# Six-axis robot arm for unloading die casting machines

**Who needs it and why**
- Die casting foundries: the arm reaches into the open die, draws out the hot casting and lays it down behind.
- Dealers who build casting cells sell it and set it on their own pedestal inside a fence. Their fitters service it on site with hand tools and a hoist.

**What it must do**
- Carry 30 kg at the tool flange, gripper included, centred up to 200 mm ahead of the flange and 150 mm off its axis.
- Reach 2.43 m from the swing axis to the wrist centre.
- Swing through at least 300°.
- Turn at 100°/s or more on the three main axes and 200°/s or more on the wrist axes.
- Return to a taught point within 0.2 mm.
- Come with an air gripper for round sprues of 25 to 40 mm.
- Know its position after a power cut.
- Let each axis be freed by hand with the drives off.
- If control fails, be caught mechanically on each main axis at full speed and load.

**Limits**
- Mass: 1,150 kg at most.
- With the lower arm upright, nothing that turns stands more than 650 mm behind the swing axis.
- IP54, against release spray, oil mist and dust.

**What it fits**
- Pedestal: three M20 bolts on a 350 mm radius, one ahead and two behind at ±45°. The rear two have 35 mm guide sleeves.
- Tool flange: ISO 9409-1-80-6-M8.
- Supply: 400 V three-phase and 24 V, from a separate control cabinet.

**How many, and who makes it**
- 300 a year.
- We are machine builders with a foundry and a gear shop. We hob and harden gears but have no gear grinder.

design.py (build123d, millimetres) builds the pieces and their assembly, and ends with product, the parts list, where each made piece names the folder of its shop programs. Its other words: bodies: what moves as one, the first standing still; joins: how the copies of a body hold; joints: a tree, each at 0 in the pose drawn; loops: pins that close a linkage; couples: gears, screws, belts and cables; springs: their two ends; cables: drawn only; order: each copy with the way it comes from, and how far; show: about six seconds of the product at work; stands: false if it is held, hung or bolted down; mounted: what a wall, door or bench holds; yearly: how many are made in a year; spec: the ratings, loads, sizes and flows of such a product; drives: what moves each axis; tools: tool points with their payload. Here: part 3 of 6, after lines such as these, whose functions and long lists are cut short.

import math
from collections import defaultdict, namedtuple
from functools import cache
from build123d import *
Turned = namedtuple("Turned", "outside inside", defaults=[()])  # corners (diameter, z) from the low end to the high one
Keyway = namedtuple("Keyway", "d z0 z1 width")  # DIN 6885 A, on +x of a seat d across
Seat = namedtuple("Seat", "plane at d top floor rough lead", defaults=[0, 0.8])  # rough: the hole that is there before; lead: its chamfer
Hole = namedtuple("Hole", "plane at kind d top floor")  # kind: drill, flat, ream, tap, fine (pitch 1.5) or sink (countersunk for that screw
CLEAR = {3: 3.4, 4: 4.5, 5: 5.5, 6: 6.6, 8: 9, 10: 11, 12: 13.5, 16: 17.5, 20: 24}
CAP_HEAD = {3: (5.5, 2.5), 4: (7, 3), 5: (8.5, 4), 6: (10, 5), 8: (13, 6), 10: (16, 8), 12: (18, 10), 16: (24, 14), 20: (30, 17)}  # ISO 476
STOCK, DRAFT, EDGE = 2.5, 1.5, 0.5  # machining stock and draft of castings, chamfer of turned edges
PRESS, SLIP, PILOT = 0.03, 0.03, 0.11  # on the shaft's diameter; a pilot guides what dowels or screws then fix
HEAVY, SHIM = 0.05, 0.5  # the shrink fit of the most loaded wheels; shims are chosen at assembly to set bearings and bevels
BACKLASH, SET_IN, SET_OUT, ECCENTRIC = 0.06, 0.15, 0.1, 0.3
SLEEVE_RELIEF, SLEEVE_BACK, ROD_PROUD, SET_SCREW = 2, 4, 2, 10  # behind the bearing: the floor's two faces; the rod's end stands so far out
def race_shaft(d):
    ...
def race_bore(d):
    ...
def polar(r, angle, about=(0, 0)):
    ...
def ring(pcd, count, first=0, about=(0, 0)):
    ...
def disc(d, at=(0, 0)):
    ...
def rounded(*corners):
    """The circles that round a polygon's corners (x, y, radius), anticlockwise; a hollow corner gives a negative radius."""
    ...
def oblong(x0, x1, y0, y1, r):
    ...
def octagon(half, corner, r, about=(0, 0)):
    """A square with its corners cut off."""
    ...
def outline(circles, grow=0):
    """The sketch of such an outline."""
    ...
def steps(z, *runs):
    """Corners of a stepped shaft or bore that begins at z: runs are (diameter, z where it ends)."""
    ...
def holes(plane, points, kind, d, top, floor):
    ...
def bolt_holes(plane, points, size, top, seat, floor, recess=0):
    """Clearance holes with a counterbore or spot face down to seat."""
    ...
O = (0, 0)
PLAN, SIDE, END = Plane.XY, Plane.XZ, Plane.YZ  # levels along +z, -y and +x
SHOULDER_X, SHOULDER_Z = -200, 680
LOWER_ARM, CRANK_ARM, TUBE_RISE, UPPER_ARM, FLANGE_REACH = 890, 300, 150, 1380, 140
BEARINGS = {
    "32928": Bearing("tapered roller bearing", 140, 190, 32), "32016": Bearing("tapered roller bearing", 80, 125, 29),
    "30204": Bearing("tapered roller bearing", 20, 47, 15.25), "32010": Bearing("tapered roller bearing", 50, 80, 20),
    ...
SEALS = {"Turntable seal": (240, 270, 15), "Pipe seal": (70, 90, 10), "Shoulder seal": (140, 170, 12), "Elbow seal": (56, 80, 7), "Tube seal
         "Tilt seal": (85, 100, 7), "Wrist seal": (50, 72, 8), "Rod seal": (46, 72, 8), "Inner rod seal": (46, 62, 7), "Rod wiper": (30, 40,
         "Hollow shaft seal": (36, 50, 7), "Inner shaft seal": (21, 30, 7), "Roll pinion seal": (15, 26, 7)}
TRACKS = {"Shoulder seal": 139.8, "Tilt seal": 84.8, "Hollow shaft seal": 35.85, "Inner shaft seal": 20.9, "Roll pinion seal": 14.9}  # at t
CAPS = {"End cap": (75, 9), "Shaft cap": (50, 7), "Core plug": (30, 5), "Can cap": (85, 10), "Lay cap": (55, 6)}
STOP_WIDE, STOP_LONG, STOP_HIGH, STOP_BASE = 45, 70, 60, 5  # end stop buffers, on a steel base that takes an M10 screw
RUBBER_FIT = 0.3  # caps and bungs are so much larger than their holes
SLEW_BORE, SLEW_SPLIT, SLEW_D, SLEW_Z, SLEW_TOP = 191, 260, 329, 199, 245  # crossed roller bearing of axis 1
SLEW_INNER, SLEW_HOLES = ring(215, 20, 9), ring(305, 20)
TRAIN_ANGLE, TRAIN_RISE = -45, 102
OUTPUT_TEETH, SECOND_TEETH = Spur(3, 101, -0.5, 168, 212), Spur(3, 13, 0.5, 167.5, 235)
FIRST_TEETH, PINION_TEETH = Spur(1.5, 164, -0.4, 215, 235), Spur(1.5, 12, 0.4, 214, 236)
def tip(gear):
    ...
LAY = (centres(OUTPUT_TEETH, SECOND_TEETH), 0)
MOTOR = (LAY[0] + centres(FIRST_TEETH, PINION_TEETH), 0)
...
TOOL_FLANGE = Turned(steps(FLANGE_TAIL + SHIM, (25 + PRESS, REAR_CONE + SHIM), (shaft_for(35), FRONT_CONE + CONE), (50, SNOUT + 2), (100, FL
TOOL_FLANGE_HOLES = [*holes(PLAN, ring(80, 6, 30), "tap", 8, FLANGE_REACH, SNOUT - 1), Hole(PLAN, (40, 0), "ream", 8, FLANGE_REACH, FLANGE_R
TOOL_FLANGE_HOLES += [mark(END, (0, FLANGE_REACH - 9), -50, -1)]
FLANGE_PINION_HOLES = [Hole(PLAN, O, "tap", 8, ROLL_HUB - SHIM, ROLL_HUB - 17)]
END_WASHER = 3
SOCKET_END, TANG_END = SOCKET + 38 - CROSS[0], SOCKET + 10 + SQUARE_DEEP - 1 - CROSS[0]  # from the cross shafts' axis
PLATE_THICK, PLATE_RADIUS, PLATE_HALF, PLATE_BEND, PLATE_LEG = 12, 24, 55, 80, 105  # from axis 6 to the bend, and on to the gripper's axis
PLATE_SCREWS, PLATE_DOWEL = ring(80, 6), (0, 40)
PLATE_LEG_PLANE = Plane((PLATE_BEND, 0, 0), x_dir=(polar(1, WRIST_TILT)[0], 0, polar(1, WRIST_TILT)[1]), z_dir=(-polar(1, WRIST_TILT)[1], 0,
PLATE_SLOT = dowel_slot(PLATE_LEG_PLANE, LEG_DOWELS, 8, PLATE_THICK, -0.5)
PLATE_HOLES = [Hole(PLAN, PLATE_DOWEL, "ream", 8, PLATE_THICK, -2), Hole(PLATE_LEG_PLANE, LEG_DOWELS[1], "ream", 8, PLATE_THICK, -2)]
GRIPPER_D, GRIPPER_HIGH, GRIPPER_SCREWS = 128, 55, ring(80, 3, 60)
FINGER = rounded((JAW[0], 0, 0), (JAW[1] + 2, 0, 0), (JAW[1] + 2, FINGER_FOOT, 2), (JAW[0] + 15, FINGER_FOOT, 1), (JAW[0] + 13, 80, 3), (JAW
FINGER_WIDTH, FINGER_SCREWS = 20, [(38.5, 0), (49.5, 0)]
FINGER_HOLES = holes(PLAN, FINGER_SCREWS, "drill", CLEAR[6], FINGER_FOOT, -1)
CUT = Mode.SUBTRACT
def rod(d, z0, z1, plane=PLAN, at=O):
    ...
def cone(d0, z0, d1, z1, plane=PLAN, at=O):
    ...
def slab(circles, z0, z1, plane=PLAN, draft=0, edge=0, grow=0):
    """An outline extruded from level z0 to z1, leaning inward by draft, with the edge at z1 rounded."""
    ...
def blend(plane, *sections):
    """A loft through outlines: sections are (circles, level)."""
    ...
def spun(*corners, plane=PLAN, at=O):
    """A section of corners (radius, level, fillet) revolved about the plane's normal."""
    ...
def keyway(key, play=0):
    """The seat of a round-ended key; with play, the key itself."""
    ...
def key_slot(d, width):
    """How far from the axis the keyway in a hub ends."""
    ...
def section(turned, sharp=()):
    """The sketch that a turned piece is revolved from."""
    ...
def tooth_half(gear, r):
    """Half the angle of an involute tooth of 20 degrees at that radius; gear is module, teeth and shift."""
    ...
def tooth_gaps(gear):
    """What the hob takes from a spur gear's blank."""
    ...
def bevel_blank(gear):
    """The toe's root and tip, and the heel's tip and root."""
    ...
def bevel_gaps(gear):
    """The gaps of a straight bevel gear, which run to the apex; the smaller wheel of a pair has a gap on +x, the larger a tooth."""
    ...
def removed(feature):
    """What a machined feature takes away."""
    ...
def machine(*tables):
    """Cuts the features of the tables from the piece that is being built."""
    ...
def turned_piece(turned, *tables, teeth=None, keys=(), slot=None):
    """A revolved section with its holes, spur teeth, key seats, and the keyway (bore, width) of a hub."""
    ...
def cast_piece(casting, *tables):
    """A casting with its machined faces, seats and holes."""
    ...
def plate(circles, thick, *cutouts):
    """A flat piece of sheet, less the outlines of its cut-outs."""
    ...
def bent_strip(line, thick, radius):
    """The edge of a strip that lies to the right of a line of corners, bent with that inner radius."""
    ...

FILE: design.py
SEAL_RING = disc(SEAL_RING_D), disc(SEAL_RING_BORE)


def make_seal_ring():
    return cast_piece(plate(SEAL_RING[0], SEAL_RING_THICK, SEAL_RING[1]), SEAL_RING_CUTS, SEAL_RING_HOLES)


def make_cable_pipe():
    return turned_piece(CABLE_PIPE)


def make_stop_pin():
    return turned_piece(STOP_PIN, STOP_PIN_HOLES)


@cache
def pan_casting():
    """The bottom of the gearbox: it carries the bearing of axis 1 and the lower end of its lay shaft."""
    top = FRAME_JOINT + STOCK
    with BuildPart() as part:
        add(slab(FRAME, top, PAN_LOW, draft=DRAFT, edge=4))
        add(spun((0, PAN_LOW + 2), (184, PAN_LOW + 2), (176, PAN_RIM, 4), (0, PAN_RIM)))
        add(cone(88, PAN_LOW + 2, 72, 240, at=LAY_1))
        add(slab(FRAME, top, PAN_FLOOR, draft=4, edge=6, grow=-24), mode=CUT)
        add(cone(336, PAN_FLOOR - 2, 330, PAN_BOSS))
        add(cone(80, PAN_FLOOR - 2, 76, PAN_BOSS + 0.4, at=LAY_1))
        seat, relief = SLEW_D / 2 - 4, SLEW_SPLIT / 2 + 3.5
        add(spun((0, 220), (seat + 1, 220), (seat, SLEW_TOP - STOCK), (relief + 0.5, SLEW_TOP - STOCK), (relief, SLEW_TOP + 3), (PAN_BORE / 2 + 1, SLEW_TOP + 3), (PAN_BORE / 2, 272), (0, 272)), mode=CUT)
    return part.part


def make_frame_bottom():
    return cast_piece(pan_casting(), PAN_CUTS, PAN_FIXINGS, PAN_HOLES, [PAN_SLOT])


@cache
def frame_casting():
    """One casting with three chambers that share their oil."""
    low, joint = FRAME_JOINT - STOCK, CASE_JOINT + STOCK
    cases = (TRAINS[2], TRAINS[3])
    with BuildPart() as part:
        add(slab(TAIL, TAIL_SIDES[-1] - STOCK, TAIL_SIDES[1] + STOCK, SIDE))  # the tail carries the balancer and the stop pin
        add([slab(TAIL_ROOT, -50, 140, SIDE), slab(TAIL_GUSSET, TAIL_LOW - 9, FRAME_DECK - 1)])
        add([rod(204, 300, 520, END, (BALANCER_Y, TRUNNION[1] + 4)), rod(184, 440, 520, END, (BALANCER_Y, TRUNNION[1] - 22))], mode=CUT)
        add(slab(TAIL_WINDOW, 330, 470), mode=CUT)
        add(slab(oblong(326, 386, -118, -40, 12), 330, 470), mode=CUT)
        add(slab(TAIL_HOLLOW, 330, TAIL_ROOF, edge=8), mode=CUT)
        add(slab(oblong(328, 420, -44, 22, 12), 400, 470), mode=CUT)
        add(slab(FRAME, low, FRAME_DECK, draft=DRAFT, edge=10))  # chamber of axis 1
        add(slab(DOME, FRAME_DECK - 12, FRAME_TOP, draft=DRAFT, edge=12))
        add(slab(CRANK_WAY, 3 - CRANK_NEAR, -HUB_FACE - 8, SIDE), mode=CUT)
        add(slab(PEDESTAL_PAD, FRAME_DECK - 14, MOTOR_1_FACE + STOCK, grow=-0.5))
        add(slab(oblong(-30, 34, -254, -200, 8), 300, 334, draft=3, edge=5))  # pad on the flank
        add(slab(oblong(-19, 19, 300, 328, 4), -190, POINTER_FACE, END, draft=3))  # pad of the synchronising pointer
        add([slab(oblong(x - 13, x + 13, y - 27, y + 27, 4), FRAME_TOP - 2, CLAMP_SEAT, draft=5) for x, y in CLAMP_PADS])
        for way, plane in zip((1, -1), EAR_STOPS):  # lugs for the end stops, which slope down to the case's back and follow its rim
            root, half = EAR_STOP - CASE_BACK - 10, STOP_LONG / 2
            add(blend(plane, (oblong(root, STOP_WIDE / 2, -half, half, 3), 0), (oblong(root, 0, -half + 20 * way, half + 20 * way, 3), -STOP_LUG)))
        add(blend(STOPS[-1], *((oblong(-STOP_WIDE / 2 - out, STOP_WIDE / 2 + out, -STOP_LONG / 2 - out, STOP_LONG / 2 + out, 4), level) for out, level in ((1, 0), (4, -STOP_LUG)))))
        add(slab(oblong(SHOULDER_X - 8, SHOULDER_X + 8, -CASE_BACK - 2, -CASE_BOSS - 0.5, 2), CASE_MARK - 14, CASE_MARK))  # pad of the mark of axis 2
        for side, case in zip((1, -1), cases):
            add(slab(PEAR, joint, CASE_BACK, case, draft=DRAFT, edge=14))
            add(slab(rounded((-192, 400, 4), (-70, 338, 4), (60, 338, 4), (60, 480, 4), (-192, 480, 4)), side * 146, side * CASE_FOOT, SIDE))  # the case's foot
            add(slab([(*LIFT_EYE, 35), (-190, LIFT_EYE[1] + 15, 20), (-44, 760, 30)], side * 164, side * CASE_FOOT, SIDE))  # lifting eye
            add(cone(232, CASE_BACK + 1, 214, CASE_BOSS, case))
        add(slab(FRAME, low - 1, TRAIN_RISE + COVER_FLOOR, draft=1, edge=6, grow=-24), mode=CUT)
        add(slab(DOME, FRAME_DECK - 20, FRAME_TOP - 14, draft=DRAFT, edge=8, grow=-20) - slab(CRANK_WAY, 17 - CRANK_NEAR, -170, SIDE, grow=14), mode=CUT)
        add(slab(oblong(MOTOR_1[0] - 58, MOTOR_1[0] + 76, MOTOR_1[1] - 66, MOTOR_1[1] + 58, 44), FRAME_DECK - 20, MOTOR_1_FACE - 16, edge=6), mode=CUT)
        add(rod(110, MOTOR_1_FACE - 20, MOTOR_1_FACE + 5, at=MOTOR_1), mode=CUT)
        for case in cases:
            add(slab(PEAR, joint + 1, CASE_FLOOR, case, draft=0.5, edge=8, grow=-25), mode=CUT)
            add(cone(226, CASE_FLOOR - 1, 216, INNER_RACE + 32, case))  # bearing bosses
            add(cone(86, CASE_FLOOR - 1, 78, LAY_INNER + 15, case, LAY))
            add(rod(SHOULDER_CORE, CASE_BOSS - 1, INNER_RACE + 33, case), mode=CUT)
        add([cone(76, TRAIN_RISE + COVER_FLOOR, 80, 368, at=LAY_1), cone(30, 367, 27, LOCK_BOSS, at=LAY_1)])
        add(cone(96, PIPE_SEAT - 4, 104, FRAME_TOP - 6))
        add(cone(104, FRAME_TOP - 6, 98, 428))
        add(rod(62, PIPE_SEAT - 5, 430), mode=CUT)
    return part.part


def make_frame():
    return cast_piece(frame_casting(), FRAME_CUTS, FRAME_FIXINGS, FRAME_HOLES)


@cache
def cover_casting():
    low = CASE_JOINT - STOCK
    with BuildPart() as part:
        add(slab(PEAR, low, COVER_FLAT, draft=2, edge=7))
        add(spun((0, COVER_FLAT - 1), (176, COVER_FLAT - 1), (92, 272, 20), (88, CAP_SEAT + 3, 2), (0, CAP_SEAT + 3)))
        add(slab(MOTOR_PAD, COVER_FLAT - 2, MOTOR_FACE + STOCK, draft=3, grow=-0.5))
        add([slab(LAY_BOSS, COVER_FLAT - 2, LAY_BOSS_TOP, draft=5, edge=3), slab(oblong(200, 230, -46, 46, 3), COVER_FLAT - 2, MOTOR_FACE - 1, draft=3)])  # a web ties the boss to the pad
        add([cone(40, COVER_FLAT, 34, PLUG_SEAT + 2, at=at) for at in OIL_PLUGS])
        add([cone(27, 262, 21, CAP_SEAT + 6, at=at) for at in CAP_SCREWS])
        add(slab(PEAR, low - 1, COVER_FLOOR, draft=3, edge=6, grow=-24), mode=CUT)
        add(spun((80, COVER_FLOOR - 1), (82, 258, 5), (112, 251, 5), (114, COVER_FLOOR - 1)), mode=CUT)  # lightens the cone
        add([cone(105, COVER_FLOOR - 1, 103, CAP_SEAT + 4), cone(103, COVER_FLOOR - 1, 101, MOTOR_FACE + 4, at=MOTOR)], mode=CUT)
    return part.part


@cache
def make_gear_cover():
    return cast_piece(cover_casting(), COVER_CUTS, COVER_FIXINGS, COVER_RECESSES, COVER_HOLES, [COVER_SLOT])


@cache
def make_hub_cap():
    return turned_piece(HUB_CAP)

@cache
def wheel_forging():
    """Hub, web and rim, with the dies' draft from the middle plane."""
    mid, rim, web, hub = (WHEEL_BACK + WHEEL_FRONT) / 2, (OUTPUT_TEETH.z1 - OUTPUT_TEETH.z0) / 2, WHEEL_WEB / 2, (WHEEL_FRONT - WHEEL_BACK) / 2 + 2
    r, bore = tip(OUTPUT_TEETH) / 2, WHEEL_BORE / 2 - 5
    half = [(bore + 2, hub, 0), (76, hub, 0), (80, web, 4), (WHEEL_RIM / 2 - 2, web, 5), (WHEEL_RIM / 2 + 1, rim, 3), (r + 1, rim, 0)]
    return spun((bore, mid), *((x, mid - h, f) for x, h, f in half), (r + 3, mid), *((x, mid + h, f) for x, h, f in half[::-1]))


@cache
def make_output_wheel():
    with BuildPart() as part:
        add(wheel_forging())
        add(rod(tip(OUTPUT_TEETH), OUTPUT_TEETH.z0 - 1, OUTPUT_TEETH.z1 + 1), mode=Mode.INTERSECT)
        machine(WHEEL_CUTS, WHEEL_HOLES, WHEEL_DRAIN_HOLES)
        add(tooth_gaps(OUTPUT_TEETH), mode=CUT)
    return part.part


@cache
def make_output_shaft():
    return turned_piece(OUTPUT_SHAFT, OUTPUT_SHAFT_HOLES)


@cache
def make_lay_shaft():
    return turned_piece(LAY_SHAFT, LAY_SHAFT_HOLES, teeth=SECOND_TEETH)


def spline_corners():
    """The section of the broach: a slot for each of the lay shaft's teeth, PRESS narrower than the tooth."""
    side = [(r, tooth_half(SECOND_TEETH, r)) for r in (SPLINE_BORE / 2 + (SPLINE_D - SPLINE_BORE) / 2 * f for f in (0.05, 0.2, 0.4, 0.7, 1))]
    side = [(SPLINE_BORE / 2 - 0.3, side[0][1]), *side[:-1], (side[-1][0] + 0.1, side[-1][1])]
    return [polar(r, 360 * k / SECOND_TEETH.teeth + way * (half - math.degrees(PRESS / 2 / r))) for k in range(SECOND_TEETH.teeth) for way in (-1, 1) for r, half in side[::-way]]


@cache
def make_first_wheel():
    with BuildPart() as part:
        add(turned_piece(FIRST_WHEEL, FIRST_WHEEL_HOLES, teeth=FIRST_TEETH))
        extrude(Pos(0, 0, FIRST_TEETH.z0) * Face(Wire.make_polygon(spline_corners())), FIRST_TEETH.z1 - FIRST_TEETH.z0, dir=(0, 0, 1), mode=CUT)
    return part.part


def sleeve_blank(size):
    """The bearing's outer ring stands on z = 0, and the relief clears its inner ring and its cage."""
    return Turned(steps(-SLEEVE_BACK, (size.outside - SLIP, size.width)), steps(-SLEEVE_BACK, (0, -SLEEVE_RELIEF), (round(0.8 * size.bore), size.width)))


def sleeve_bore(size):
    return Seat(PLAN, (0, -ECCENTRIC), size.bore, size.width, 0, round(0.8 * size.bore))


def sleeve_slot(size):
    """It lies off the middle by as much as the rod's tang does."""
    return [(s * size.rod / 2, (size.rod - size.tang) / 2 - ECCENTRIC, size.tang / 2) for s in (-1, 1)]


@cache
def make_eccentric_sleeve(size):
    with BuildPart() as part:
        add(turned_piece(sleeve_blank(size), [sleeve_bore(size)]))
        add(slab(sleeve_slot(size), -SLEEVE_BACK, 0), mode=CUT)
    return part.part


# Each rod: its sleeves, where their two bearings stand, and its outer end.
SETTING_RODS = {"Setting rod": (LAY_SLEEVE, LAY_INNER, LAY_END, OUTER_POCKET + ROD_PROUD), "Long setting rod": (LAY_SLEEVE, LAY_INNER, LAY_END, LOCK_BOSS - TRAIN_RISE - SET_SCREW - 1),
                "Small setting rod": (LAY_4_SLEEVE, LAY_4_START, LAY_4_END, ARM_MOTORS - SET_SCREW - 1)}


def rod_flats(name):
    """The y of a setting rod's two flats, and where each begins and ends; the first one's shoulder stands on the far sleeve's floor."""
    size, start, end, top = SETTING_RODS[name]
    return size.rod / 2 - size.tang + SLIP, [(start - SLEEVE_BACK + 0.5, start - SLEEVE_RELIEF), (end, top)]


@cache
def make_setting_rod(name):
    d, (y, flats) = SETTING_RODS[name][0].rod, rod_flats(name)
    with BuildPart() as part:
        add(rod(d, flats[0][0], flats[1][1]))
        add([slab(oblong(-d, d, -d, y, 0), *flat) for flat in flats], mode=CUT)
    return part.part


@cache
def make_motor_pinion():
    return turned_piece(MAIN_PINION, teeth=PINION_TEETH)


def make_long_motor_pinion():
    return turned_piece(LONG_PINION, teeth=PINION_TEETH)


def make_pinion_cup():
    return turned_piece(PINION_CUP, PINION_CUP_HOLES)


def tray(circles, height, screws, openings, wall=7):
    """A cast terminal box: walls with bosses for the lid's screws, and a floor that is open over the motors."""
    with BuildPart() as part:
        add(slab(circles, height + 1.5, -1.5, draft=DRAFT))
        add(slab(circles, height + 2, BOX_FLOOR, draft=2, edge=4, grow=-wall), mode=CUT)
        add([cone(14, BOX_FLOOR - 1, 12, height + 1.5, at=at) for at in screws])
        add([cone(d, -2, d + 2, BOX_FLOOR + 1, at=at) for d, at in openings], mode=CUT)
    return part.part


@cache
def box_casting():
    return tray(BOX, BOX_HEIGHT, BOX_SCREWS, [(106, O)])


@cache
def make_terminal_box():
    return cast_piece(box_casting(), BOX_CUTS, BOX_FIXINGS, BOX_HOLES)


@cache
def make_terminal_lid():
    return plate(BOX, LID, *(disc(CLEAR[5], at) for at in BOX_SCREWS))


# ---------------------------------------------------------------- balancer


def make_can():
    with BuildPart() as part:
        with BuildSketch(PLAN.offset(CAN_REAR)):
            Circle(CAN_D / 2)
            Circle(CAN_BORE / 2, mode=CUT)
        extrude(amount=CAN_FRONT - CAN_REAR)
    return part.part


def make_can_head():
    return turned_piece(CAN_HEAD, CAN_HEAD_CUTS, CAN_HEAD_HOLES)


def make_can_end():
    return turned_piece(CAN_END)


def make_piston():
    return turned_piece(PISTON, PISTON_HOLES)


def make_piston_rod():
    return cast_piece(rod(ROD_D, SPRING_REAR, ROD_END), PISTON_ROD_HOLES)


ROD_EYE_CUTS = eye_seats(PLAN, O, 0, 1)


def make_rod_eye():
    with BuildPart() as part:
        extrude(outline(ROD_EYE), EYE_THICK / 2, both=True)
        machine(ROD_EYE_CUTS, ROD_EYE_HOLES)
    return part.part


def make_spring(name):
    outside, wire, _, _, step = SPRINGS[name]
    return sleeve(outside - 2 * wire, outside, SPRING_FRONT - SPRING_REAR - 2 * step)


@cache
def bracket_casting():
    """Alike on both faces, so that one piece serves either side."""
    half = BRACKET_THICK / 2
    with BuildPart() as part:
        for s in (1, -1):
            add(slab(BRACKET, 0, s * (half + 2), draft=4))
            add(slab(BRACKET_POCKET, s * (half + 3), s * 9, draft=8, edge=3), mode=CUT)
            add(cone(32, s * 8, 27, s * (half + 2), at=BRACKET_BOSS))
    return part.part


@cache
def make_balancer_bracket():
    return cast_piece(bracket_casting(), BRACKET_CUTS, BRACKET_HOLES)


@cache
def make_trunnion_pin():
    return turned_piece(TRUNNION_PIN, TRUNNION_PIN_HOLES)


# ---------------------------------------------------------------- lower arm and parallel bar


def arm_body(inset):
    """The lower arm's outer body, or with an inset the room in it."""
    crease = Plane((ARM_CREASE[0], 0, ARM_CREASE[1]), x_dir=(polar(1, ARM_CREASE_ANGLE)[0], 0, polar(1, ARM_CREASE_ANGLE)[1]), z_dir=(polar(1, ARM_CREASE_ANGLE - 90)[0], 0, polar(1, ARM_CREASE_ANGLE - 90)[1]))
    with BuildPart() as part:
        for s in (1, -1):
            add(slab(ARM, 0, s * (ARM_HALF - inset), SIDE, draft=DRAFT, edge=19 - inset * 0.8, grow=-inset))
        for s in (1, -1):
            neck = [(-10 - inset / 3, ARM_HALF + 5 - inset), (30 - inset / 3, ARM_NECK - inset), (400, ARM_NECK - inset), (400, 100), (-10 - inset / 3, 100)]
            add(slab(rounded(*((x, s * y, 0) for x, y in neck)), -400, 400, crease), mode=CUT)
        add(slab(ARM_SCOOP, 100, 50 - inset, SIDE, draft=10, edge=6, grow=inset + 6), mode=CUT)  # clears the balancer when the arm leans back
    return part.part


@cache
def arm_skin():
    with BuildPart() as part:
        add(arm_body(0))
        for s in (1, -1):
            add(slab(ARM_PAD, s * (ARM_HALF - 1), s * (ARM_HALF + 2), SIDE, draft=20))
            add(cone(112, 0, 108, s * (ARM_HEAD + STOCK), SIDE, ELBOW))
            add([cone(42, s * 60, 36, s * (BUFFER_SEAT + 2), SIDE, at) for at, *_ in BUFFERS])
            add(slab(oblong(-20, 22, LOWER_ARM - 122, LOWER_ARM - 74, 5), s * 60, s * SYNC_PAD, SIDE, draft=8))  # pad of the synchronising mark
        add(cone(176, 70, 168, HUB_FACE + STOCK, NEAR))
        add(slab(EAR, 73, EAR_TOP, SIDE, draft=1))  # ear for the balancer's pin; its horns widen the flanks that meet the end stops
        add([slab(horn, EAR_TOP - 1, EAR_HORN, SIDE, draft=2, edge=2, grow=-1) for horn in EAR_HORNS])
    return part.part


@cache
def arm_room():
    """The core: the hollow, its windows and the open foot, with their prints."""
    with BuildPart() as part:
        add(arm_body(ARM_WALL))
        add(slab(oblong(-200, 200, LOWER_ARM - 62, 1000, 0), -100, 100, SIDE), mode=CUT)
        add([cone(184, 50, 190, 100, FAR), *(cone(40, s * 66, 46, s * 90, SIDE, at) for at, *_ in BUFFERS for s in (1, -1))], mode=CUT)
        for level in (73, -50):
            add(slab(rounded((-66, -170, 20), (220, -170, 20), (220, 112, 20), (20, 112, 20), (-66, 30, 20)), 0, level, SIDE, draft=1))
        add(slab(oblong(-48, ARM_CLAMP[1] + 42, ARM_CLAMP[2] - 16, ARM_CLAMP[2] + 16, 4), ARM_CLAMP[0], ARM_REAR, END), mode=CUT)  # pad for the harness clamp
        for window in ARM_WINDOWS:
            add(slab(window, 0, 80, END, draft=0))
        add([cone(131, 0, 126, 130, FAR), cone(84, 0, 76, 160, NEAR)])
        add([cone(68, 0, 64, s * 110, SIDE, ELBOW) for s in (1, -1)])
    return part.part


@cache
def arm_casting():
    with BuildPart() as part:
        add(arm_skin())
        add(arm_room(), mode=CUT)
    return part.part


def make_lower_arm():
    return cast_piece(arm_casting(), ARM_CUTS, ARM_HOLES)


def make_sync_plate():
    with BuildPart() as part:
        add(plate(SYNC_PLATE, POINTER_SHEET, *(disc(CLEAR[5], at) for at in SYNC_PLATE_SCREWS)))
        add([slab(oblong(a[0] - 0.1, a[0] + 0.1, b[1], a[1], 0), POINTER_SHEET - 0.3, POINTER_SHEET) for a, b in SYNC_TICKS], mode=CUT)
    return part.part


BUFFER_NOSE = 16  # of each leg, past its slot's middle


@cache
def make_buffer_bracket():
    """A U of sheet astride the arm: its slots lie on y, and let its web, which looks toward +x, be pushed home on the arm."""
    t, w = BUFFER_SHEET, BUFFER_WIDTH / 2
    with BuildPart() as part:
        add(slab(oblong(-60, BUFFER_REACH + t, -BUFFER_SEAT - t, BUFFER_SEAT + t, 2 * t), -w, w))
        add(slab(oblong(-70, BUFFER_REACH, -BUFFER_SEAT, BUFFER_SEAT, t), -w, w), mode=CUT)
        add(slab(oblong(-BUFFER_NOSE, 100, -w, w, 10), -100, 100, SIDE), mode=Mode.INTERSECT)
        add(slab([(s * BUFFER_SLOT, 0, CLEAR[10] / 2) for s in (-1, 1)], -100, 100, SIDE), mode=CUT)
    return part.part


BUFFER_PAD = oblong(-BUFFER_SEAT + 5, BUFFER_SEAT - 5, -BUFFER_WIDTH / 2, BUFFER_WIDTH / 2, 4)


@cache
def make_buffer_pad():
    return plate(BUFFER_PAD, BUFFER_RUBBER)


@cache
def crank_casting():
    top = -HUB_FACE - STOCK
    with BuildPart() as part:
        add(slab(CRANK, top, -CRANK_NEAR, SIDE, draft=2, edge=5))
        add(slab([(128, 0, 42), (222, 0, 34)], -CRANK_NEAR + 1, -CRANK_NEAR - 14, SIDE, draft=8, edge=4), mode=CUT)
        add(cone(124, CRANK_NEAR + 1, 120, CRANK_SPIGOT[2] - 2, FAR))
        add(cone(CRANK_SPIGOT[0] + 7, CRANK_SPIGOT[2], CRANK_SPIGOT[0] + 5, CRANK_SPIGOT[1], FAR))
        add(cone(70, CRANK_SPIGOT[1] - 1, 62, CRANK_NEAR + 6, FAR), mode=CUT)
    return part.part


def make_crank():
    d, end, shoulder = CRANK_SPIGOT
    with BuildPart() as part:
        add(crank_casting())
        add(spun((d / 2 - 0.8, end), (70, end), (70, shoulder), (d / 2, shoulder), (d / 2, end + 0.8), plane=FAR), mode=CUT)
        machine(CRANK_CUTS, CRANK_FIXINGS, CRANK_HOLES)
    return part.part


WEIGHT_PARTING = -HUB_FACE - 16


@cache
def weight_casting():
    with BuildPart() as part:
        add(slab(WEIGHT, WEIGHT_PARTING, -WEIGHT_FAR, SIDE, draft=2, edge=10))
        add(slab(WEIGHT, WEIGHT_PARTING, -WEIGHT_NEAR, SIDE, draft=2, edge=6))
        add(slab(WEIGHT_RECESS, -WEIGHT_NEAR + 1, -HUB_FACE + 2, SIDE, draft=8), mode=CUT)
        add(slab(rounded((330, 72, 0), (720, 214, 0), (720, 300, 0), (330, 300, 0)), -WEIGHT_NEAR + 1, -WEIGHT_NEAR - 5, SIDE, draft=30), mode=CUT)  # step along its top
        add(slab(WEIGHT_BEVEL, -WEIGHT_NEAR + 1, -WEIGHT_NEAR - 3, SIDE, draft=45), mode=CUT)  # relief over the crank's tail
    return part.part


WEIGHT_FIXINGS = [Hole(SIDE, WEIGHT_EYE, "drill", 17.5, -WEIGHT_NEAR, -WEIGHT_FAR - 1)]  # for the lifting tackle


def make_counterweight():
    return cast_piece(weight_casting(), WEIGHT_CUTS, WEIGHT_FIXINGS, WEIGHT_HOLES)


def tie_rod_edge(offset, r=60):
    return [(x + offset, z, r) for x, z in TIE_ROD_LINE]


@cache
def tie_rod_casting():
    """An I section between two eyes; the heel of the upper eye meets the rear buffer."""
    half, side, groove = EYE_THICK / 2, TIE_ROD_WIDTH / 2, TIE_ROD_GROOVE / 2
    body = rounded(*tie_rod_edge(side)[1:-1], (62, 40, 30), (20, -20, 10), (-20, 30, 10), (6, 62, 14), *tie_rod_edge(-side)[-2:0:-1],
                   (5, 782, 12), (-66, 806, 12), (-66, 868, 40), (-36, ROD_HEAD + 30, 20), (30, ROD_HEAD + 42, 20), (60, ROD_HEAD + 10, 30))
    hollow = rounded((32 + groove, 822, 12), *tie_rod_edge(groove, 50)[1:-1], (35 + groove, 62, 12), (35 - groove, 62, 12), *tie_rod_edge(-groove, 50)[-2:0:-1], (32 - groove, 822, 12))
    with BuildPart() as part:
        for s in (1, -1):
            add(slab(body, 0, s * (half - 2), SIDE, draft=3, edge=5))
            add([cone(113, 0, 104, s * (half + STOCK * (s > 0)), SIDE, at) for at in (O, (0, ROD_HEAD))])
            add(slab(hollow, s * half, s * 7, SIDE, draft=10, edge=4), mode=CUT)
        add([cone(54, -half - 1, 56, half + 3, SIDE, at) for at in (O, (0, ROD_HEAD))], mode=CUT)
    return part.part


def make_tie_rod():
    return cast_piece(tie_rod_casting(), TIE_ROD_CUTS)


@cache
def make_rod_pin():
    return turned_piece(ROD_PIN, ROD_PIN_HOLES)


@cache
def make_pin_washer():
    return turned_piece(PIN_WASHER, PIN_WASHER_HOLES)

# ---------------------------------------------------------------- upper arm


@cache
def housing_casting():
    joint, nose = ARM_JOINT + STOCK, NOSE - STOCK
    with BuildPart() as part:
        add(spun((0, nose), (87, nose, 3), (88, NOSE + 32, 3), (84, NOSE + 38, 5), (92, CASE_START), (0, CASE_START), plane=END))  # barrel
        add(slab(ARM_CASE, CASE_START, joint, END))  # gear case
        add(blend(END, ([(0.43 * y, 0.43 * z, 0.43 * r) for y, z, r in ARM_CASE], 20), (ARM_CASE, CASE_START)))
        add(cone(54, 40, 60, CASE_START + 1, END, LAY_4))
        for s in (1, -1):
            add(slab(CHEEK, s * CHEEK_IN, s * CHEEK_OUT, SIDE, draft=DRAFT, edge=6))
            add(cone(104, s * (CHEEK_OUT - 1), 96, s * (CHEEK_OUT + 2.5), SIDE, ELBOW_AT))
            add(slab(rounded((s * 60, CHEEK_TOP - 8, 3), (s * 126, CHEEK_TOP - 8, 3), (s * 126, CHEEK_TOP + 7, 8), (s * 84, -48, 20), (s * 60, -30, 3)), -116, 74, END))  # haunch
            ribs = [(oblong(-128, -100, 76, 126, 7), CHEEK_TOP - 6), (oblong(-216, -194, 70, 92, 7), -6)]
            add(blend(PLAN, *(([(x, s * y, r) for x, y, r in rib][::s], z) for rib, z in ribs)))
        add(slab(LEVER, -CRANK_NEAR, -CHEEK_OUT + 1, SIDE, draft=DRAFT, edge=6))
        add([slab(LEVER_POCKET, -CRANK_NEAR + 1, -CRANK_NEAR - 12, SIDE, draft=12, edge=3), slab(LEVER_POCKET, -CHEEK_OUT, -CHEEK_OUT + 12, SIDE, draft=12, edge=3)], mode=CUT)
        add(slab(SIDE_PAD, 60, SIDE_PAD_FACE + STOCK, SIDE, grow=-0.5))
        add([*(cone(30, 66, 25, BOSS_FACE + 2, SIDE, at) for at in BRACKET_BOSSES), cone(29, 72, 26, 89, SIDE, NOSE_BOSS)])
        add(slab(oblong(-26, 24, -35, 28, 14), SIDE_PAD_FACE + 4, 83, SIDE, draft=3, edge=4), mode=CUT)  # room behind the side cover
        add(spun((0, nose - 1), (63, nose - 1), (63, FRONT_RACE + 36, 3), (72, FRONT_RACE + 44, 6), (76, REAR_RACE - 20, 6), (63, REAR_RACE - 12, 3), (63, REAR_RACE + 21), (74, REAR_RACE + 32), (76, 54, 6),
                 (94, 63, 2), (94, 84), (0, 84), plane=END), mode=CUT)  # the cast cone leads the rear bearing into its seat
        add([slab(ARM_CASE, joint + 1, CASE_START + 6, END, edge=4, grow=-20), rod(50, -140, 140, SIDE, ELBOW_AT)], mode=CUT)
        add(blend(END, ([(0.5 * y, 0.5 * z, 0.5 * r) for y, z, r in ARM_CASE], 43), ([(y, z, r - 25) for y, z, r in ARM_CASE], CASE_START + 6.5)), mode=CUT)
        add(cone(53, 41, 52, 64, END, LAY_4))  # boss of the lay shaft's bearing
    return part.part


def make_arm_housing():
    return cast_piece(housing_casting(), HOUSING_CUTS, HOUSING_FIXINGS, HOUSING_HOLES)


@cache
def arm_cover_casting():
    with BuildPart() as part:
        add(slab(ARM_CASE, ARM_JOINT - STOCK, ARM_MOTORS + STOCK, END, draft=DRAFT))
        add(slab(ARM_CASE, ARM_JOINT - 4, ARM_FLOOR, END, draft=5, edge=2, grow=-19), mode=CUT)
        add(cone(56, ARM_FLOOR + 1, 53, LAY_4_BOSS, END, LAY_4))  # boss of the lay shaft's bearing
    return part.part


def make_arm_gear_cover():
    return cast_piece(arm_cover_casting(), ARM_COVER_CUTS, ARM_COVER_FIXINGS, ARM_COVER_HOLES, [ARM_COVER_SLOT])


def make_cable_guide():
    return plate(GUIDE, GUIDE_SHEET, *GUIDE_CUTOUTS)


@cache
def make_elbow_journal():
    return turned_piece(JOURNAL, JOURNAL_HOLES)


@cache
def make_elbow_cap():
    return turned_piece(ELBOW_CAP)


def make_side_cover():
    return cast_piece(plate(SIDE_PAD, LID, *(disc(CLEAR[5], at) for at in SIDE_PAD_SCREWS)), [SIDE_PANEL])


@cache
def pack_casting():
    return tray(PACK, PACK_DEPTH, PACK_SCREWS, [(66, at) for at in WRIST_MOTORS.values()] + [(20, (x, y - 34)) for x, y in WRIST_MOTORS.values()])


def make_wrist_motor_box():
    return cast_piece(pack_casting(), PACK_CUTS, PACK_FIXINGS, PACK_HOLES)


def make_wrist_motor_lid():
    return plate(PACK, LID, *(disc(CLEAR[5], at) for at in PACK_SCREWS))


def make_box_bracket():
    """An upright plate on the housing's bosses, bent over into a shelf for the junction box."""
    t, (x0, x1) = SHELF_SHEET, (SHELF_SIDE[0][0], SHELF_SIDE[-1][0])
    with BuildPart() as part:
        add(slab(rounded((-BOSS_FACE - t, -60, 0), (-BOSS_FACE, -60, 0), (-BOSS_FACE, JUNCTION_SHELF - t, t), (0, JUNCTION_SHELF - t, 0), (0, JUNCTION_SHELF, 0), (-BOSS_FACE - t, JUNCTION_SHELF, 2 * t)), x0, x1, END))
        add(slab(rounded(*((x, z, 0) for x, z in SHELF_SIDE), (x1, 130, 0), (x0, 130, 0)), -10, 120, SIDE), mode=Mode.INTERSECT)
        add([rod(CLEAR[8], 100, 120, SIDE, at) for at in BRACKET_BOSSES] + [rod(CLEAR[5], 100, 120, PLAN, at) for at in JUNCTION_SCREWS], mode=CUT)
    return part.part


def make_spindle():
    return turned_piece(SPINDLE, SPINDLE_HOLES)


def make_tube():
    with BuildPart() as part:
        with BuildSketch(PLAN.offset(TUBE_FRONT)):
            Circle(TUBE_D / 2)
            Circle(TUBE_BORE / 2, mode=CUT)
        extrude(amount=TUBE_REAR - TUBE_FRONT)
    return part.part


def make_tube_flange():
    return turned_piece(TUBE_FLANGE, TUBE_FLANGE_HOLES)


def make_tube_wheel():
    return turned_piece(TUBE_WHEEL, TUBE_WHEEL_HOLES, teeth=TUBE_TEETH)


def make_tube_lay_shaft():
    return turned_piece(LAY_SHAFT_4, LAY_SHAFT_4_HOLES, teeth=TUBE_PINION, keys=[LAY_4_KEY])


def make_tube_lay_wheel():
    return turned_piece(LAY_WHEEL_4, teeth=LAY_TEETH, slot=(15, 5))


def make_wrist_motor_pinion(axis):
    return turned_piece(MOTOR_PINIONS[axis], teeth=WRIST_PINIONS[axis])


def long_shaft(d, bore, ends, seats, keys, *tables):
    """Sawn bar or tube, with ground seats (from, to, diameter)."""
    with BuildPart() as part:
        add(rod(d, *ends))
        add([spun((seat / 2, z0), (d, z0), (d, z1), (seat / 2, z1)) for z0, z1, seat in seats] + [keyway(key) for key in keys], mode=CUT)
        if bore:
            add(rod(bore, *ends), mode=CUT)
        machine(*tables)
    return part.part


def make_hollow_shaft():
    return long_shaft(TILT_SHAFT_D, TILT_SHAFT_BORE, TILT_SHAFT_ENDS, TILT_SHAFT_SEATS, TILT_SHAFT_KEYS, TILT_SHAFT_HOLES)


def make_inner_shaft():
    with BuildPart() as part:
        add(long_shaft(ROLL_SHAFT_D, 0, ROLL_SHAFT_ENDS, ROLL_SHAFT_SEATS, [ROLL_SHAFT_KEY], ROLL_SHAFT_HOLES))
        with BuildSketch(PLAN.offset(ROLL_SHAFT_ENDS[0])):
            Rectangle(SQUARE, SQUARE)
        extrude(amount=SQUARE_DEEP, mode=CUT)
    return part.part


def make_hollow_shaft_wheel():
    return turned_piece(TILT_DRIVE_WHEEL, teeth=TILT_TEETH, slot=(35, 6))


def make_inner_shaft_wheel():
    return turned_piece(ROLL_DRIVE_WHEEL, teeth=ROLL_TEETH, slot=(20, 6))


# ---------------------------------------------------------------- wrist


@cache
def wrist_casting():
    """A fork whose cheeks hold the spur gears; the bevel gears lie in its neck."""
    rear, x = WRIST_JOINT + STOCK, CROSS[0]
    with BuildPart() as part:
        add(rod(2 * WRIST_R, -WRIST_HALF - STOCK, WRIST_HALF + STOCK, SIDE))
        add(blend(END, *((oblong(-wide, wide, -high, high, r), at) for at, wide, high, r in WRIST_ROWS)))
        add(spun((0, 260), (84, 260), (95, 266, 3), (95, rear), (0, rear), plane=END))
        add([slab(CROSS_CAP, s * 96, s * (NECK_HALF + STOCK), SIDE) for s in (1, -1)])
        gap = [(-200, 200, 5), (-200, -200, 5), (185, -200, 5), (x, 0, -68), (185, 200, 5)]
        add(slab(gap, -WRIST_GAP, WRIST_GAP, SIDE), mode=CUT)  # the tilt body swings here
        add([slab([(x, 0, 61), (210, 0, 62)], -45, 45, SIDE), rod(122, 196, rear + 1, END), rod(28, -110, 110, SIDE, CROSS), slab(oblong(-44, 44, -65, 65, 30), x, CARRIER_FRONT, END)], mode=CUT)
        for s in (1, -1):
            add([rod(2 * WRIST_POCKET, s * 75, s * 110, SIDE), slab([(60, 0, 51), (x, 0, 51)], s * 75.2, s * 93, SIDE), rod(92, s * 50, s * 80, SIDE)], mode=CUT)
    return part.part


def make_wrist_housing():
    return cast_piece(wrist_casting(), WRIST_CUTS, WRIST_FIXINGS, WRIST_HOLES)


@cache
def make_wrist_cover():
    return turned_piece(WRIST_COVER, WRIST_COVER_HOLES)


@cache
def make_cross_cap():
    return plate(CROSS_CAP, LID, *(disc(CLEAR[5], at) for at in CROSS_CAP_SCREWS))


def make_pinion_carrier():
    return turned_piece(CARRIER, CARRIER_HOLES)


@cache
def make_cross_shaft():
    return turned_piece(CROSS_SHAFT, CROSS_SHAFT_HOLES, keys=CROSS_KEYS)


@cache
def make_cross_pinion():
    return turned_piece(CROSS_PINION, teeth=CROSS_TEETH, slot=(CROSS_BORE, 6))


def bevel_gear(gear, *runs, inside=(), recess=0):
    """The section of a bevel gear: its cones, then a hub or shank of runs (diameter, z where it ends), and the corners of its bore."""
    toe_root, toe_tip, heel_tip, heel_root = [(round(d, 2), round(z, 2)) for d, z in bevel_blank(gear)]
    back = math.ceil(heel_root[1] + (3 if gear.teeth > gear.mate else 0.5))
    outside = [toe_tip, heel_tip, heel_root, (heel_root[0], back), *steps(back, *runs)]
    front = round(toe_root[1], 1)
    inside = inside or [(0, runs[-1][1])]
    bore = [(inside[0][0], front + recess), *inside]
    return Turned(outside, [toe_tip, (toe_root[0], front), *[(round(toe_root[0] - 4 * recess), front + recess)] * bool(recess), *bore])


RACE_5 = CARRIER_RACE - CROSS[0]
NEEDLE_6, RACE_6 = RACE_5 + 2, RACE_5 + 50  # the roll pinion's two bearings, inside the tilt pinion
TILT_PINION = bevel_gear(TILT_PINION_TEETH, (30, RACE_5 - 5), (58, RACE_5 - SHIM), (race_shaft(50), SOCKET_END),
                         inside=[(18, RACE_5 - 2.1), *steps(RACE_5, (25, NEEDLE_6), (race_bore(29), NEEDLE_6 + 18), (30, RACE_6), (race_bore(32), SOCKET - CROSS[0]), (35, SOCKET_END))])
RETAINER = Turned(steps(RACE_6 + 9, (race_bore(32) + HEAVY, RACE_6 + 16)), steps(RACE_6 + 9, (SEALS["Roll pinion seal"][1], RACE_6 + 16)))
TILT_PINION = TILT_PINION._replace(inside=[*TILT_PINION.inside[:-1], (35, SOCKET_END - 4), (41, SOCKET_END)])  # a funnel for the hollow shaft
TILT_PINION_SLOT = Keyway(35, SOCKET - CROSS[0] + 5, SOCKET_END + 10, 6)
ROLL_PINION = bevel_gear(ROLL_PINION_TEETH, (race_shaft(17), RACE_6 - SHIM), (race_shaft(15), RACE_6 + 9))
TANG = [*steps(RACE_6 + 10, (TRACKS["Roll pinion seal"], RACE_6 + 18)), *steps(RACE_6 + 20, (14, TANG_END - 2)), (10, TANG_END)]  # cones lead the seal and the socket on
ROLL_PINION = Turned(ROLL_PINION.outside + TANG, [*ROLL_PINION.inside[:-1], (0, TANG_END)])
TANG_HALF, TANG_START = (SQUARE - 0.02) / 2, TANG_END - SQUARE_DEEP - 1
TILT_BEVEL, ROLL_BEVEL = (bevel_gear(gear, (BEVEL_HUB, BEVEL_SEAT[1]), inside=[(BEVEL_BORE, BEVEL_SEAT[1])], recess=recess) for gear, recess in ((TILT_BEVEL_TEETH, 3), (ROLL_BEVEL_TEETH, 0)))
FLANGE_PINION = bevel_gear(FLANGE_PINION_TEETH, (27, SPINDLE_RACES[0] - SHIM), (race_shaft(20), ROLL_HUB - SHIM))
FLANGE_BEVEL = bevel_gear(FLANGE_BEVEL_TEETH, (44, REAR_CONE), inside=[(25, REAR_CONE)])


def bevel_piece(turned, gear, *cuts, sharp=()):
    with BuildPart() as part:
        revolve(section(turned, sharp), Axis.Z)
        add([*bevel_gaps(gear), *cuts], mode=CUT)
    return part.part


def hub_keyway(d):
    return slab(oblong(0, key_slot(d, 6), -3, 3, 0), 0, 60)

def make_tilt_pinion():
    key = TILT_PINION_SLOT
    return bevel_piece(TILT_PINION, TILT_PINION_TEETH, slab([(0, key.z0 + 3, 3.02), (0, key.z1, 3.02)], 15, 30, END), sharp=[25])


def make_retaining_ring():
    return turned_piece(RETAINER)


def make_roll_pinion():
    flat = slab(oblong(TANG_HALF, 10, -10, 10, 0), TANG_START, TANG_END)
    return bevel_piece(ROLL_PINION, ROLL_PINION_TEETH, *(flat.moved(Rot(0, 0, 90 * k)) for k in range(4)))


def make_tilt_bevel_wheel():
    return bevel_piece(TILT_BEVEL, TILT_BEVEL_TEETH, hub_keyway(BEVEL_BORE))


def make_roll_bevel_wheel():
    return bevel_piece(ROLL_BEVEL, ROLL_BEVEL_TEETH, hub_keyway(BEVEL_BORE))


def make_flange_pinion():
    return bevel_piece(FLANGE_PINION, FLANGE_PINION_TEETH, keyway(FLANGE_PINION_KEY), *map(removed, FLANGE_PINION_HOLES))


def make_flange_bevel_wheel():
    return bevel_piece(FLANGE_BEVEL, FLANGE_BEVEL_TEETH, hub_keyway(25))


@cache
def make_trunnion():
    return turned_piece(TILT_TRUNNION, TILT_TRUNNION_HOLES)


def make_tilt_wheel():
    return turned_piece(TILT_WHEEL, TILT_WHEEL_HOLES, teeth=SIDE_TEETH)


def make_roll_wheel():
    return turned_piece(ROLL_WHEEL, ROLL_WHEEL_HOLES, teeth=SIDE_TEETH, slot=(20, 6))


@cache
def tilt_casting():
    """A drum about axis 5, with a snout along z for axis 6."""
    with BuildPart() as part:
        add([cone(2 * TILT_DRUM, 0, 2 * TILT_DRUM - 4, s * (TILT_HALF + STOCK), SIDE) for s in (1, -1)])
        add(spun((0, 20), (49.5, 20), (49.5, 70, 30), (46, SNOUT + 2), (0, SNOUT + 2)))
        add([rod(66, -70, CONE_SEAT + 1), rod(56, 0, SNOUT + 3), rod(46, -60, 60, SIDE), spun((0, -40), (38, -40, 6), (38, 41, 3), (32, 51), (0, 51))], mode=CUT)
    return part.part


def make_tilt_body():
    return cast_piece(tilt_casting(), TILT_CUTS, TILT_HOLES)


def make_tool_flange():
    return turned_piece(TOOL_FLANGE, TOOL_FLANGE_HOLES, keys=[FLANGE_KEY])


def make_gripper_plate():
    """Flat on the tool flange, and cranked so that the gripper looks ahead."""
    tip_at = PLATE_LEG_PLANE.from_local_coords((PLATE_LEG + PLATE_HALF, 0, 0))
    ends = [(PLAN, 0, -1), (PLATE_LEG_PLANE, PLATE_LEG, 1)]
    with BuildPart() as part:
        extrude(SIDE * outline(bent_strip([(tip_at.X, tip_at.Z), (PLATE_BEND, 0), (-PLATE_HALF, 0)], PLATE_THICK, PLATE_RADIUS)), PLATE_HALF, both=True)
        for plane, x, way in ends:
            add(slab(oblong(x, x + 60 * way, -60, 60, 0), -1, PLATE_THICK + 1, plane) - rod(2 * PLATE_HALF, -1, PLATE_THICK + 1, plane, (x, 0)), mode=CUT)
        add([rod(CLEAR[8], 0, PLATE_THICK, at=at) for at in PLATE_SCREWS] + [rod(CLEAR[8], 0, PLATE_THICK, PLATE_LEG_PLANE, (PLATE_LEG + x, y)) for x, y in GRIPPER_SCREWS], mode=CUT)
        machine(PLATE_HOLES, [PLATE_SLOT])
    return part.part


@cache
def make_gripper_finger():
    with BuildPart() as part:
        extrude(SIDE * outline(FINGER), FINGER_WIDTH / 2, both=True)
        machine(FINGER_HOLES)
    return part.part


# ---------------------------------------------------------------- bought parts


def sleeve(bore, d, length):
    with BuildPart() as part:
        with BuildSketch():
            Circle(d / 2)
            if bore:
                Circle(bore / 2, mode=CUT)
        extrude(amount=length)
    return part.part


def revolved(*corners):
    with BuildPart() as part:
        revolve(SIDE * Face(Wire.make_polygon(corners)), Axis.Z)
    return part.part


def raceway(r, width, play):
    return [(r, 0.25 * width + play), (r - 0.6, 0.25 * width + play), (r - 0.6, 0.75 * width - play), (r, 0.75 * width - play)]


@cache
def make_inner_ring(name):
    _, bore, outside, width = BEARINGS[name]
    r, split = bore / 2, bore / 2 + 0.15 * (outside - bore)
    return revolved((r + 0.6, 0), (split, 0), *raceway(split, width, 0), (split, width), (r + 0.6, width), (r, width - 0.6), (r, 0.6))


@cache
def make_outer_ring(name):
    """With the rollers or balls and their cage, which stand back from the faces."""
    _, bore, outside, width = BEARINGS[name]
    r, split, lip = outside / 2, bore / 2 + 0.15 * (outside - bore) + 0.02, outside / 2 - 0.13 * (outside - bore)
    return revolved((split, 0.8), (lip, 0.8), (lip, 0), (r - 0.6, 0), (r, 0.6), (r, width - 0.6), (r - 0.6, width), (lip, width), (lip, width - 0.8), (split, width - 0.8),
                    *raceway(split, width, 0.02)[::-1])


def make_slewing_ring(inner):
    height = SLEW_TOP - SLEW_Z
    ring_body = sleeve(SLEW_BORE, SLEW_SPLIT, height) if inner else sleeve(SLEW_SPLIT + 0.04, SLEW_D, height)
    return cast_piece(ring_body, holes(PLAN, SLEW_INNER if inner else SLEW_HOLES, "drill", 14, height, -1))


@cache
def make_seal(name):
    """Its back lies on z = 0, and its lip looks toward +z, to the oil."""
    bore, outside, width = SEALS[name]
    r, rim = TRACKS.get(name, bore) / 2, outside / 2
    wall = min(2, (outside - bore) / 8)
    return revolved((r + 0.5, 0), (rim, 0), (rim, width), (rim - wall, width), (rim - wall, 2), (r + wall + 0.5, 2), (r + wall + 0.5, width - 1), (r + 1, width - 1), (r + 0.02, width - 2.5))


def hexagon(across, z0, z1):
    return Solid.extrude(Face(Wire.make_polygon([(*p, z0) for p in ring(across / math.cos(math.pi / 6), 6)])), (0, 0, z1 - z0))


def screw_size(name):
    return tuple(map(int, name.rpartition("M")[2].split("x")))


@cache
def make_screw(name):
    """ISO 4762 cap screw, ISO 7380 button screw or ISO 10642 countersunk screw; its origin lies where the head bears, or on top of a countersunk head."""
    d, length = screw_size(name)
    r, shank = d / 2, [(0, -length), (d / 2 - 0.6, -length), (d / 2, -length + 0.6)]
    if name.startswith("Countersunk"):
        head, top, key = [(r, -0.62 * d), (1.12 * d, 0), (0, 0)], 0, 0.6 * d
    elif name.startswith("Button"):
        head, top, key = [(r, 0), (0.9 * d, 0), (0.9 * d, 0.1 * d), (0.7 * d, 0.37 * d), (0.4 * d, 0.55 * d), (0, 0.55 * d)], 0.55 * d, 0.6 * d
    else:
        across, key = CAP_HEAD[d]
        head, top = [(r, 0), (across / 2, 0), (across / 2, 0.9 * d), (across / 2 - 0.1 * d, d), (0, d)], d
    with BuildPart() as part:
        add(revolved(*shank, *head))
        add(hexagon(key, top - 0.5 * d, top), mode=CUT)
    return part.part


@cache
def make_set_screw(name):
    """ISO 4026, with a flat point; its origin lies on its top."""
    d, length = screw_size(name)
    with BuildPart() as part:
        add(revolved((0, -length), (d / 2 - 0.6, -length), (d / 2, -length + 0.6), (d / 2, 0), (0, 0)))
        add(hexagon(d / 2, -0.39 * d, 0), mode=CUT)
    return part.part


@cache
def make_dowel(name):
    d, length = map(int, name.split()[-1].split("x"))
    return revolved((0, 0), (0.4 * d, 0), (d / 2, 0.1 * d), (d / 2, length - 0.1 * d), (0.4 * d, length), (0, length))


@cache
def make_key(name):
    width, _, length = map(int, name.split()[-1].split("x"))
    return plate([(0, width / 2, width / 2 - 0.01), (0, length - width / 2, width / 2 - 0.01)], width - 0.1)


def make_stud():
    return revolved((0, -50), (8, -50), (8, 0), (0, 0))


@cache
def make_end_washer():
    return sleeve(8.4, 30, END_WASHER)


@cache
def make_toothed_washer():
    return sleeve(4.3, 8, LUG_THICK)


@cache
def make_shim(name):
    bore, outside = map(int, name.split()[-1].split("x"))
    return sleeve(bore + 0.15, outside - 0.15, SHIM)


def make_cone_spacer():
    return sleeve(20.15, 27.85, SPINDLE_RACES[1] - SPINDLE_RACES[0] - BEARINGS["32004"].width)


def make_seal_sleeve():
    return turned_piece(Turned(steps(0, (SEAL_SLEEVE[1], SEAL_SLEEVE[2])), steps(0, (SEAL_SLEEVE[0], SEAL_SLEEVE[2]))))


def make_guide_strip():
    return sleeve(STRIP_GROOVE, CAN_BORE - 0.04, STRIP_WIDTH - 0.3)


@cache
def make_end_stop():
    with BuildPart() as part:
        add(slab(oblong(-STOP_WIDE / 2, STOP_WIDE / 2, -STOP_LONG / 2, STOP_LONG / 2, 4), 0, STOP_HIGH, edge=3))
        machine(bolt_holes(PLAN, [O], 10, STOP_HIGH, STOP_BASE, -1))
    return part.part


@cache
def make_cap(name):
    """Sealing cap, with a coat of rubber on a steel cup."""
    r, width = (CAPS[name][0] + RUBBER_FIT) / 2, CAPS[name][1]
    return revolved((0, 0), (r - 0.8, 0), (r, 0.8), (r, width), (r - 1.5, width), (r - 1.5, 1.5), (0, 1.5))


@cache
def make_cable_bung():
    """It grips the cables, and shuts the hole that they pass."""
    r = (PIPE_BORE + RUBBER_FIT) / 2
    with BuildPart() as part:
        add(revolved((0, -8), (r - 1, -8), (r, -7), (r, 0), (35, 0), (35, 3), (34, 4), (0, 4)))
        add([rod(d + 0.2, -8, 4, at=at) for at, d in LANES.items()], mode=CUT)
    return part.part


def make_guide_ring():
    r = (PIPE_BORE + RUBBER_FIT) / 2
    return revolved((r - 0.6, -8), (r, -8), (r, 0), (35, 0), (35, 4), (r + 1, 4), (r - 1.6, 1), (r - 1.6, -5))


def in_loop(lane):
    """The corners of a cable in the base's loop, each with the radius of its bend, and how far it lies off the middle of the clamp."""
    line, spot, corners = [Vector(p) for p in LOOP], Vector(*lane), []
    for before, corner, after in zip(line, line[1:], line[2:]):
        u, v = (corner - before).normalized(), (after - corner).normalized()
        mitre = spot - u * (spot.dot(u + v) / u.dot(u + v))
        corners.append((corner + mitre, LOOP_BEND - spot.dot((v - u * u.dot(v)).normalized())))
        spot = mitre - v * mitre.dot(v)
    return corners, spot


def make_loop_clamp():
    half, screws = LOOP_CLAMP_LONG / 2, [(0, y - LOOP_CLAMP[1]) for _, y in LOOP_SCREWS]
    with BuildPart() as part:
        add(slab(oblong(-half, half, -50, 50, 4), -LOOP_CLAMP_HALF, LOOP_CLAMP_HALF))
        add([rod(d + 0.4, -half, half, END, tuple(in_loop(lane)[1])[1:]) for lane, d in LANES.items()], mode=CUT)
        machine(bolt_holes(PLAN, screws, 8, -LOOP_CLAMP_HALF, LOOP_SEAT - LOOP_Z, LOOP_CLAMP_HALF))
    return part.part


@cache
def make_deck_clamp():
    with BuildPart() as part:
        add(slab(oblong(-10, 10, -26, 26, 3), 0, 28, edge=2))
        add([rod(d + 0.4, -10, 10, END, (y, z)) for y, z, d in CLAMP_HOLES], mode=CUT)
        machine(bolt_holes(PLAN, CLAMP_SCREWS, 5, 28, 17, 0, 9.5))
    return part.part


def make_arm_clamp():
    with BuildPart() as part:
        add(slab(oblong(-ARM_CLAMP_DEEP, 0, -39, 39, 3), -12, 12))
        add([rod(d + 0.4, -12, 12, at=(-ARM_CLAMP_DEEP / 2, y)) for y, d in ARM_CLAMP_HOLES.values()], mode=CUT)
        machine(holes(END, [(y, 0) for y in ARM_CLAMP_YS], "tap", 6, 0, -19))
    return part.part


def plug_nose(y, play=0):
    """The round insert of a motor's plug, with its key."""
    return [rod(12 + play, -1, SOCKET_HALF, END, (y, PLUG_RISE)), slab(oblong(y - 1 - play / 2, y + 1 + play / 2, PLUG_RISE, PLUG_RISE + 7 + play / 2, 0), -1, SOCKET_HALF, END)]


@cache
def make_motor_socket():
    with BuildPart() as part:
        add([slab(oblong(-SOCKET_HALF, SOCKET_HALF, -34, 34, 2), 0, SOCKET_FOOT), slab(oblong(-SOCKET_HALF, SOCKET_HALF, -23, 23, 1), 0, PLUG_RISE + 10, edge=0.5)])
        add([*(solid for y in PLUG_YS for solid in plug_nose(y, 0.04)), *(rod(CLEAR[4], 0, SOCKET_FOOT, at=at) for at in SOCKET_SCREWS)], mode=CUT)
    return part.part


@cache
def make_motor_plug():
    with BuildPart() as part:
        add([*plug_nose(0), rod(17, SOCKET_HALF, PLUG_REACH - 4, END, (0, PLUG_RISE)), cone(17, PLUG_REACH - 4, 13, PLUG_REACH, END, (0, PLUG_RISE))])
    return part.part


def make_guide_grommet():
    """It grips the four cables of the upper arm."""
    window = [(y - GUIDE_AT[0], 0, r) for y, _, r in GUIDE_WINDOW]
    with BuildPart() as part:
        add([slab(window, -2, GUIDE_SHEET, grow=RUBBER_FIT / 2), slab(window, GUIDE_SHEET, GUIDE_SHEET + 2, grow=3)])
        add([rod(d + 0.2, -2, GUIDE_SHEET + 2, at=(y, 0)) for y, d in ARM_CLAMP_HOLES.values()], mode=CUT)
    return part.part


def make_window_grommet():
    with BuildPart() as part:
        add(slab(ARM_WINDOWS[1], *WINDOW_WALL, END, grow=RUBBER_FIT / 2))
        add(slab(ARM_WINDOWS[1], *WINDOW_WALL, END, grow=-1.5), mode=CUT)
    return part.part


@cache
def make_button_boot():
    r = (BUTTON_HOLE + RUBBER_FIT) / 2
    return revolved((r - 1.2, -PANEL_THICK), (r, -PANEL_THICK), (r, 0), (r + 1, 0), (r + 1, 1), (r - 2, 1.5), (0, 1.5), (0, 0.5), (r - 1.2, 0.5))


@cache
def make_plug():
    with BuildPart() as part:
        add(revolved((0, -12), (10, -12), (10, 0), (13, 0), (13, 3), (12, 4), (0, 4)))
        add(hexagon(10, -3, 4), mode=CUT)
    return part.part


@cache
def make_vent_plug():
    with BuildPart() as part:
        add(make_plug())
        add(rod(4, -12, 0), mode=CUT)
    return part.part


@cache
def make_flush_plug():
    with BuildPart() as part:
        add(rod(12, -8, 0))
        add(hexagon(6, -4, 0), mode=CUT)
    return part.part


@cache
def make_silencer():
    with BuildPart() as part:
        add([rod(20, -8, 0), hexagon(22, 0, 6), cone(20, 6, 17, 22)])
        add(rod(13, -8, 19), mode=CUT)
    return part.part


@cache
def make_gland():
    with BuildPart() as part:
        add([rod(20, -8, 0), hexagon(22, 0, 5), rod(19, 5, 9), hexagon(22, 9, 17), cone(21, 17, 16, 22)])
        add(rod(14.4, -8, 22), mode=CUT)
    return part.part


@cache
def make_bush(flanged):
    return revolved((15.01, 0), (18, 0), (18, 30), (23, 30), (23, 35.8), (15.01, 35.8)) if flanged else sleeve(30.05, 36, 30)


@cache
def make_motor_housing(servo):
    """Flange, pilot, wound stator, and the room for the brake at its rear; z runs from the flange's face to the rear."""
    half, big = servo.flange / 2, servo is MAIN_SERVO
    body = disc(MAIN_BODY_D) if big else rounded(*((*polar(half + 3.3, a + b), 3) for a in (0, 90, 180, 270) for b in (-22, 22)))
    seams = [slab(body, z, z + SEAM, grow=2) - slab(body, z, z + SEAM, grow=-SEAM) for z in (servo.thick + END_SHIELD, servo.length - END_SHIELD)]
    with BuildPart() as part:
        add(slab(octagon(half, 16, 6) if big else oblong(-half, half, -half, half, 7), 0, servo.thick))
        add(rod(servo.pilot - SLIP, -PILOT_HIGH, 0))
        if big:
            machine(holes(PLAN, CUP_SCREWS, "tap", 6, -PILOT_HIGH, FACE_THREAD - PILOT_HIGH))
            add(spun((0, servo.thick), (MAIN_BODY_D / 2, servo.thick), (MAIN_BODY_D / 2, servo.length, 3), (0, servo.length)))
            add([slab(disc(18, at), servo.length + 1, servo.length - 56, edge=7) for a in (0, 90, 180, 270) for at in (polar(76, a - 30), polar(76, a + 30))], mode=CUT)
        else:
            add(slab(body, servo.thick, servo.length))
        add(seams, mode=CUT)
        add([rod(servo.shaft + 0.06, -PILOT_HIGH, 20), rod(servo.rotor + 1, 20, servo.length - 50), rod(servo.shaft + 0.06, 20, servo.length), rod(brake_size(servo), servo.length - BRAKE_DEEP, servo.length)], mode=CUT)
        machine(holes(PLAN, ring(servo.pcd, 4, 45), "drill", CLEAR[servo.screw], servo.thick, -1), holes(PLAN, servo.rear, "tap", 5, servo.length, servo.length - 12))
    return part.part


def brake_size(servo):
    return servo.rotor + 12


@cache
def make_motor_rotor(servo):
    """Shaft and magnets, with the brake's key; the pinion is pressed into its nose."""
    r, end = servo.shaft / 2, servo.length
    with BuildPart() as part:
        add(revolved((servo.socket / 2, -servo.nose), (r, -servo.nose), (r, 20.05), (servo.rotor / 2, 20.05), (servo.rotor / 2, end - 50.05), (r, end - 50.05), (r, end - 2.5), (6, end - 2.5), (6, end + 18), (0, end + 18),
                     (0, 10), (servo.socket / 2, 10)))
        add(keyway(Keyway(servo.shaft, end - BRAKE_DEEP + 1, end - BRAKE_DEEP + 19, 6), 0.01))
    return part.part
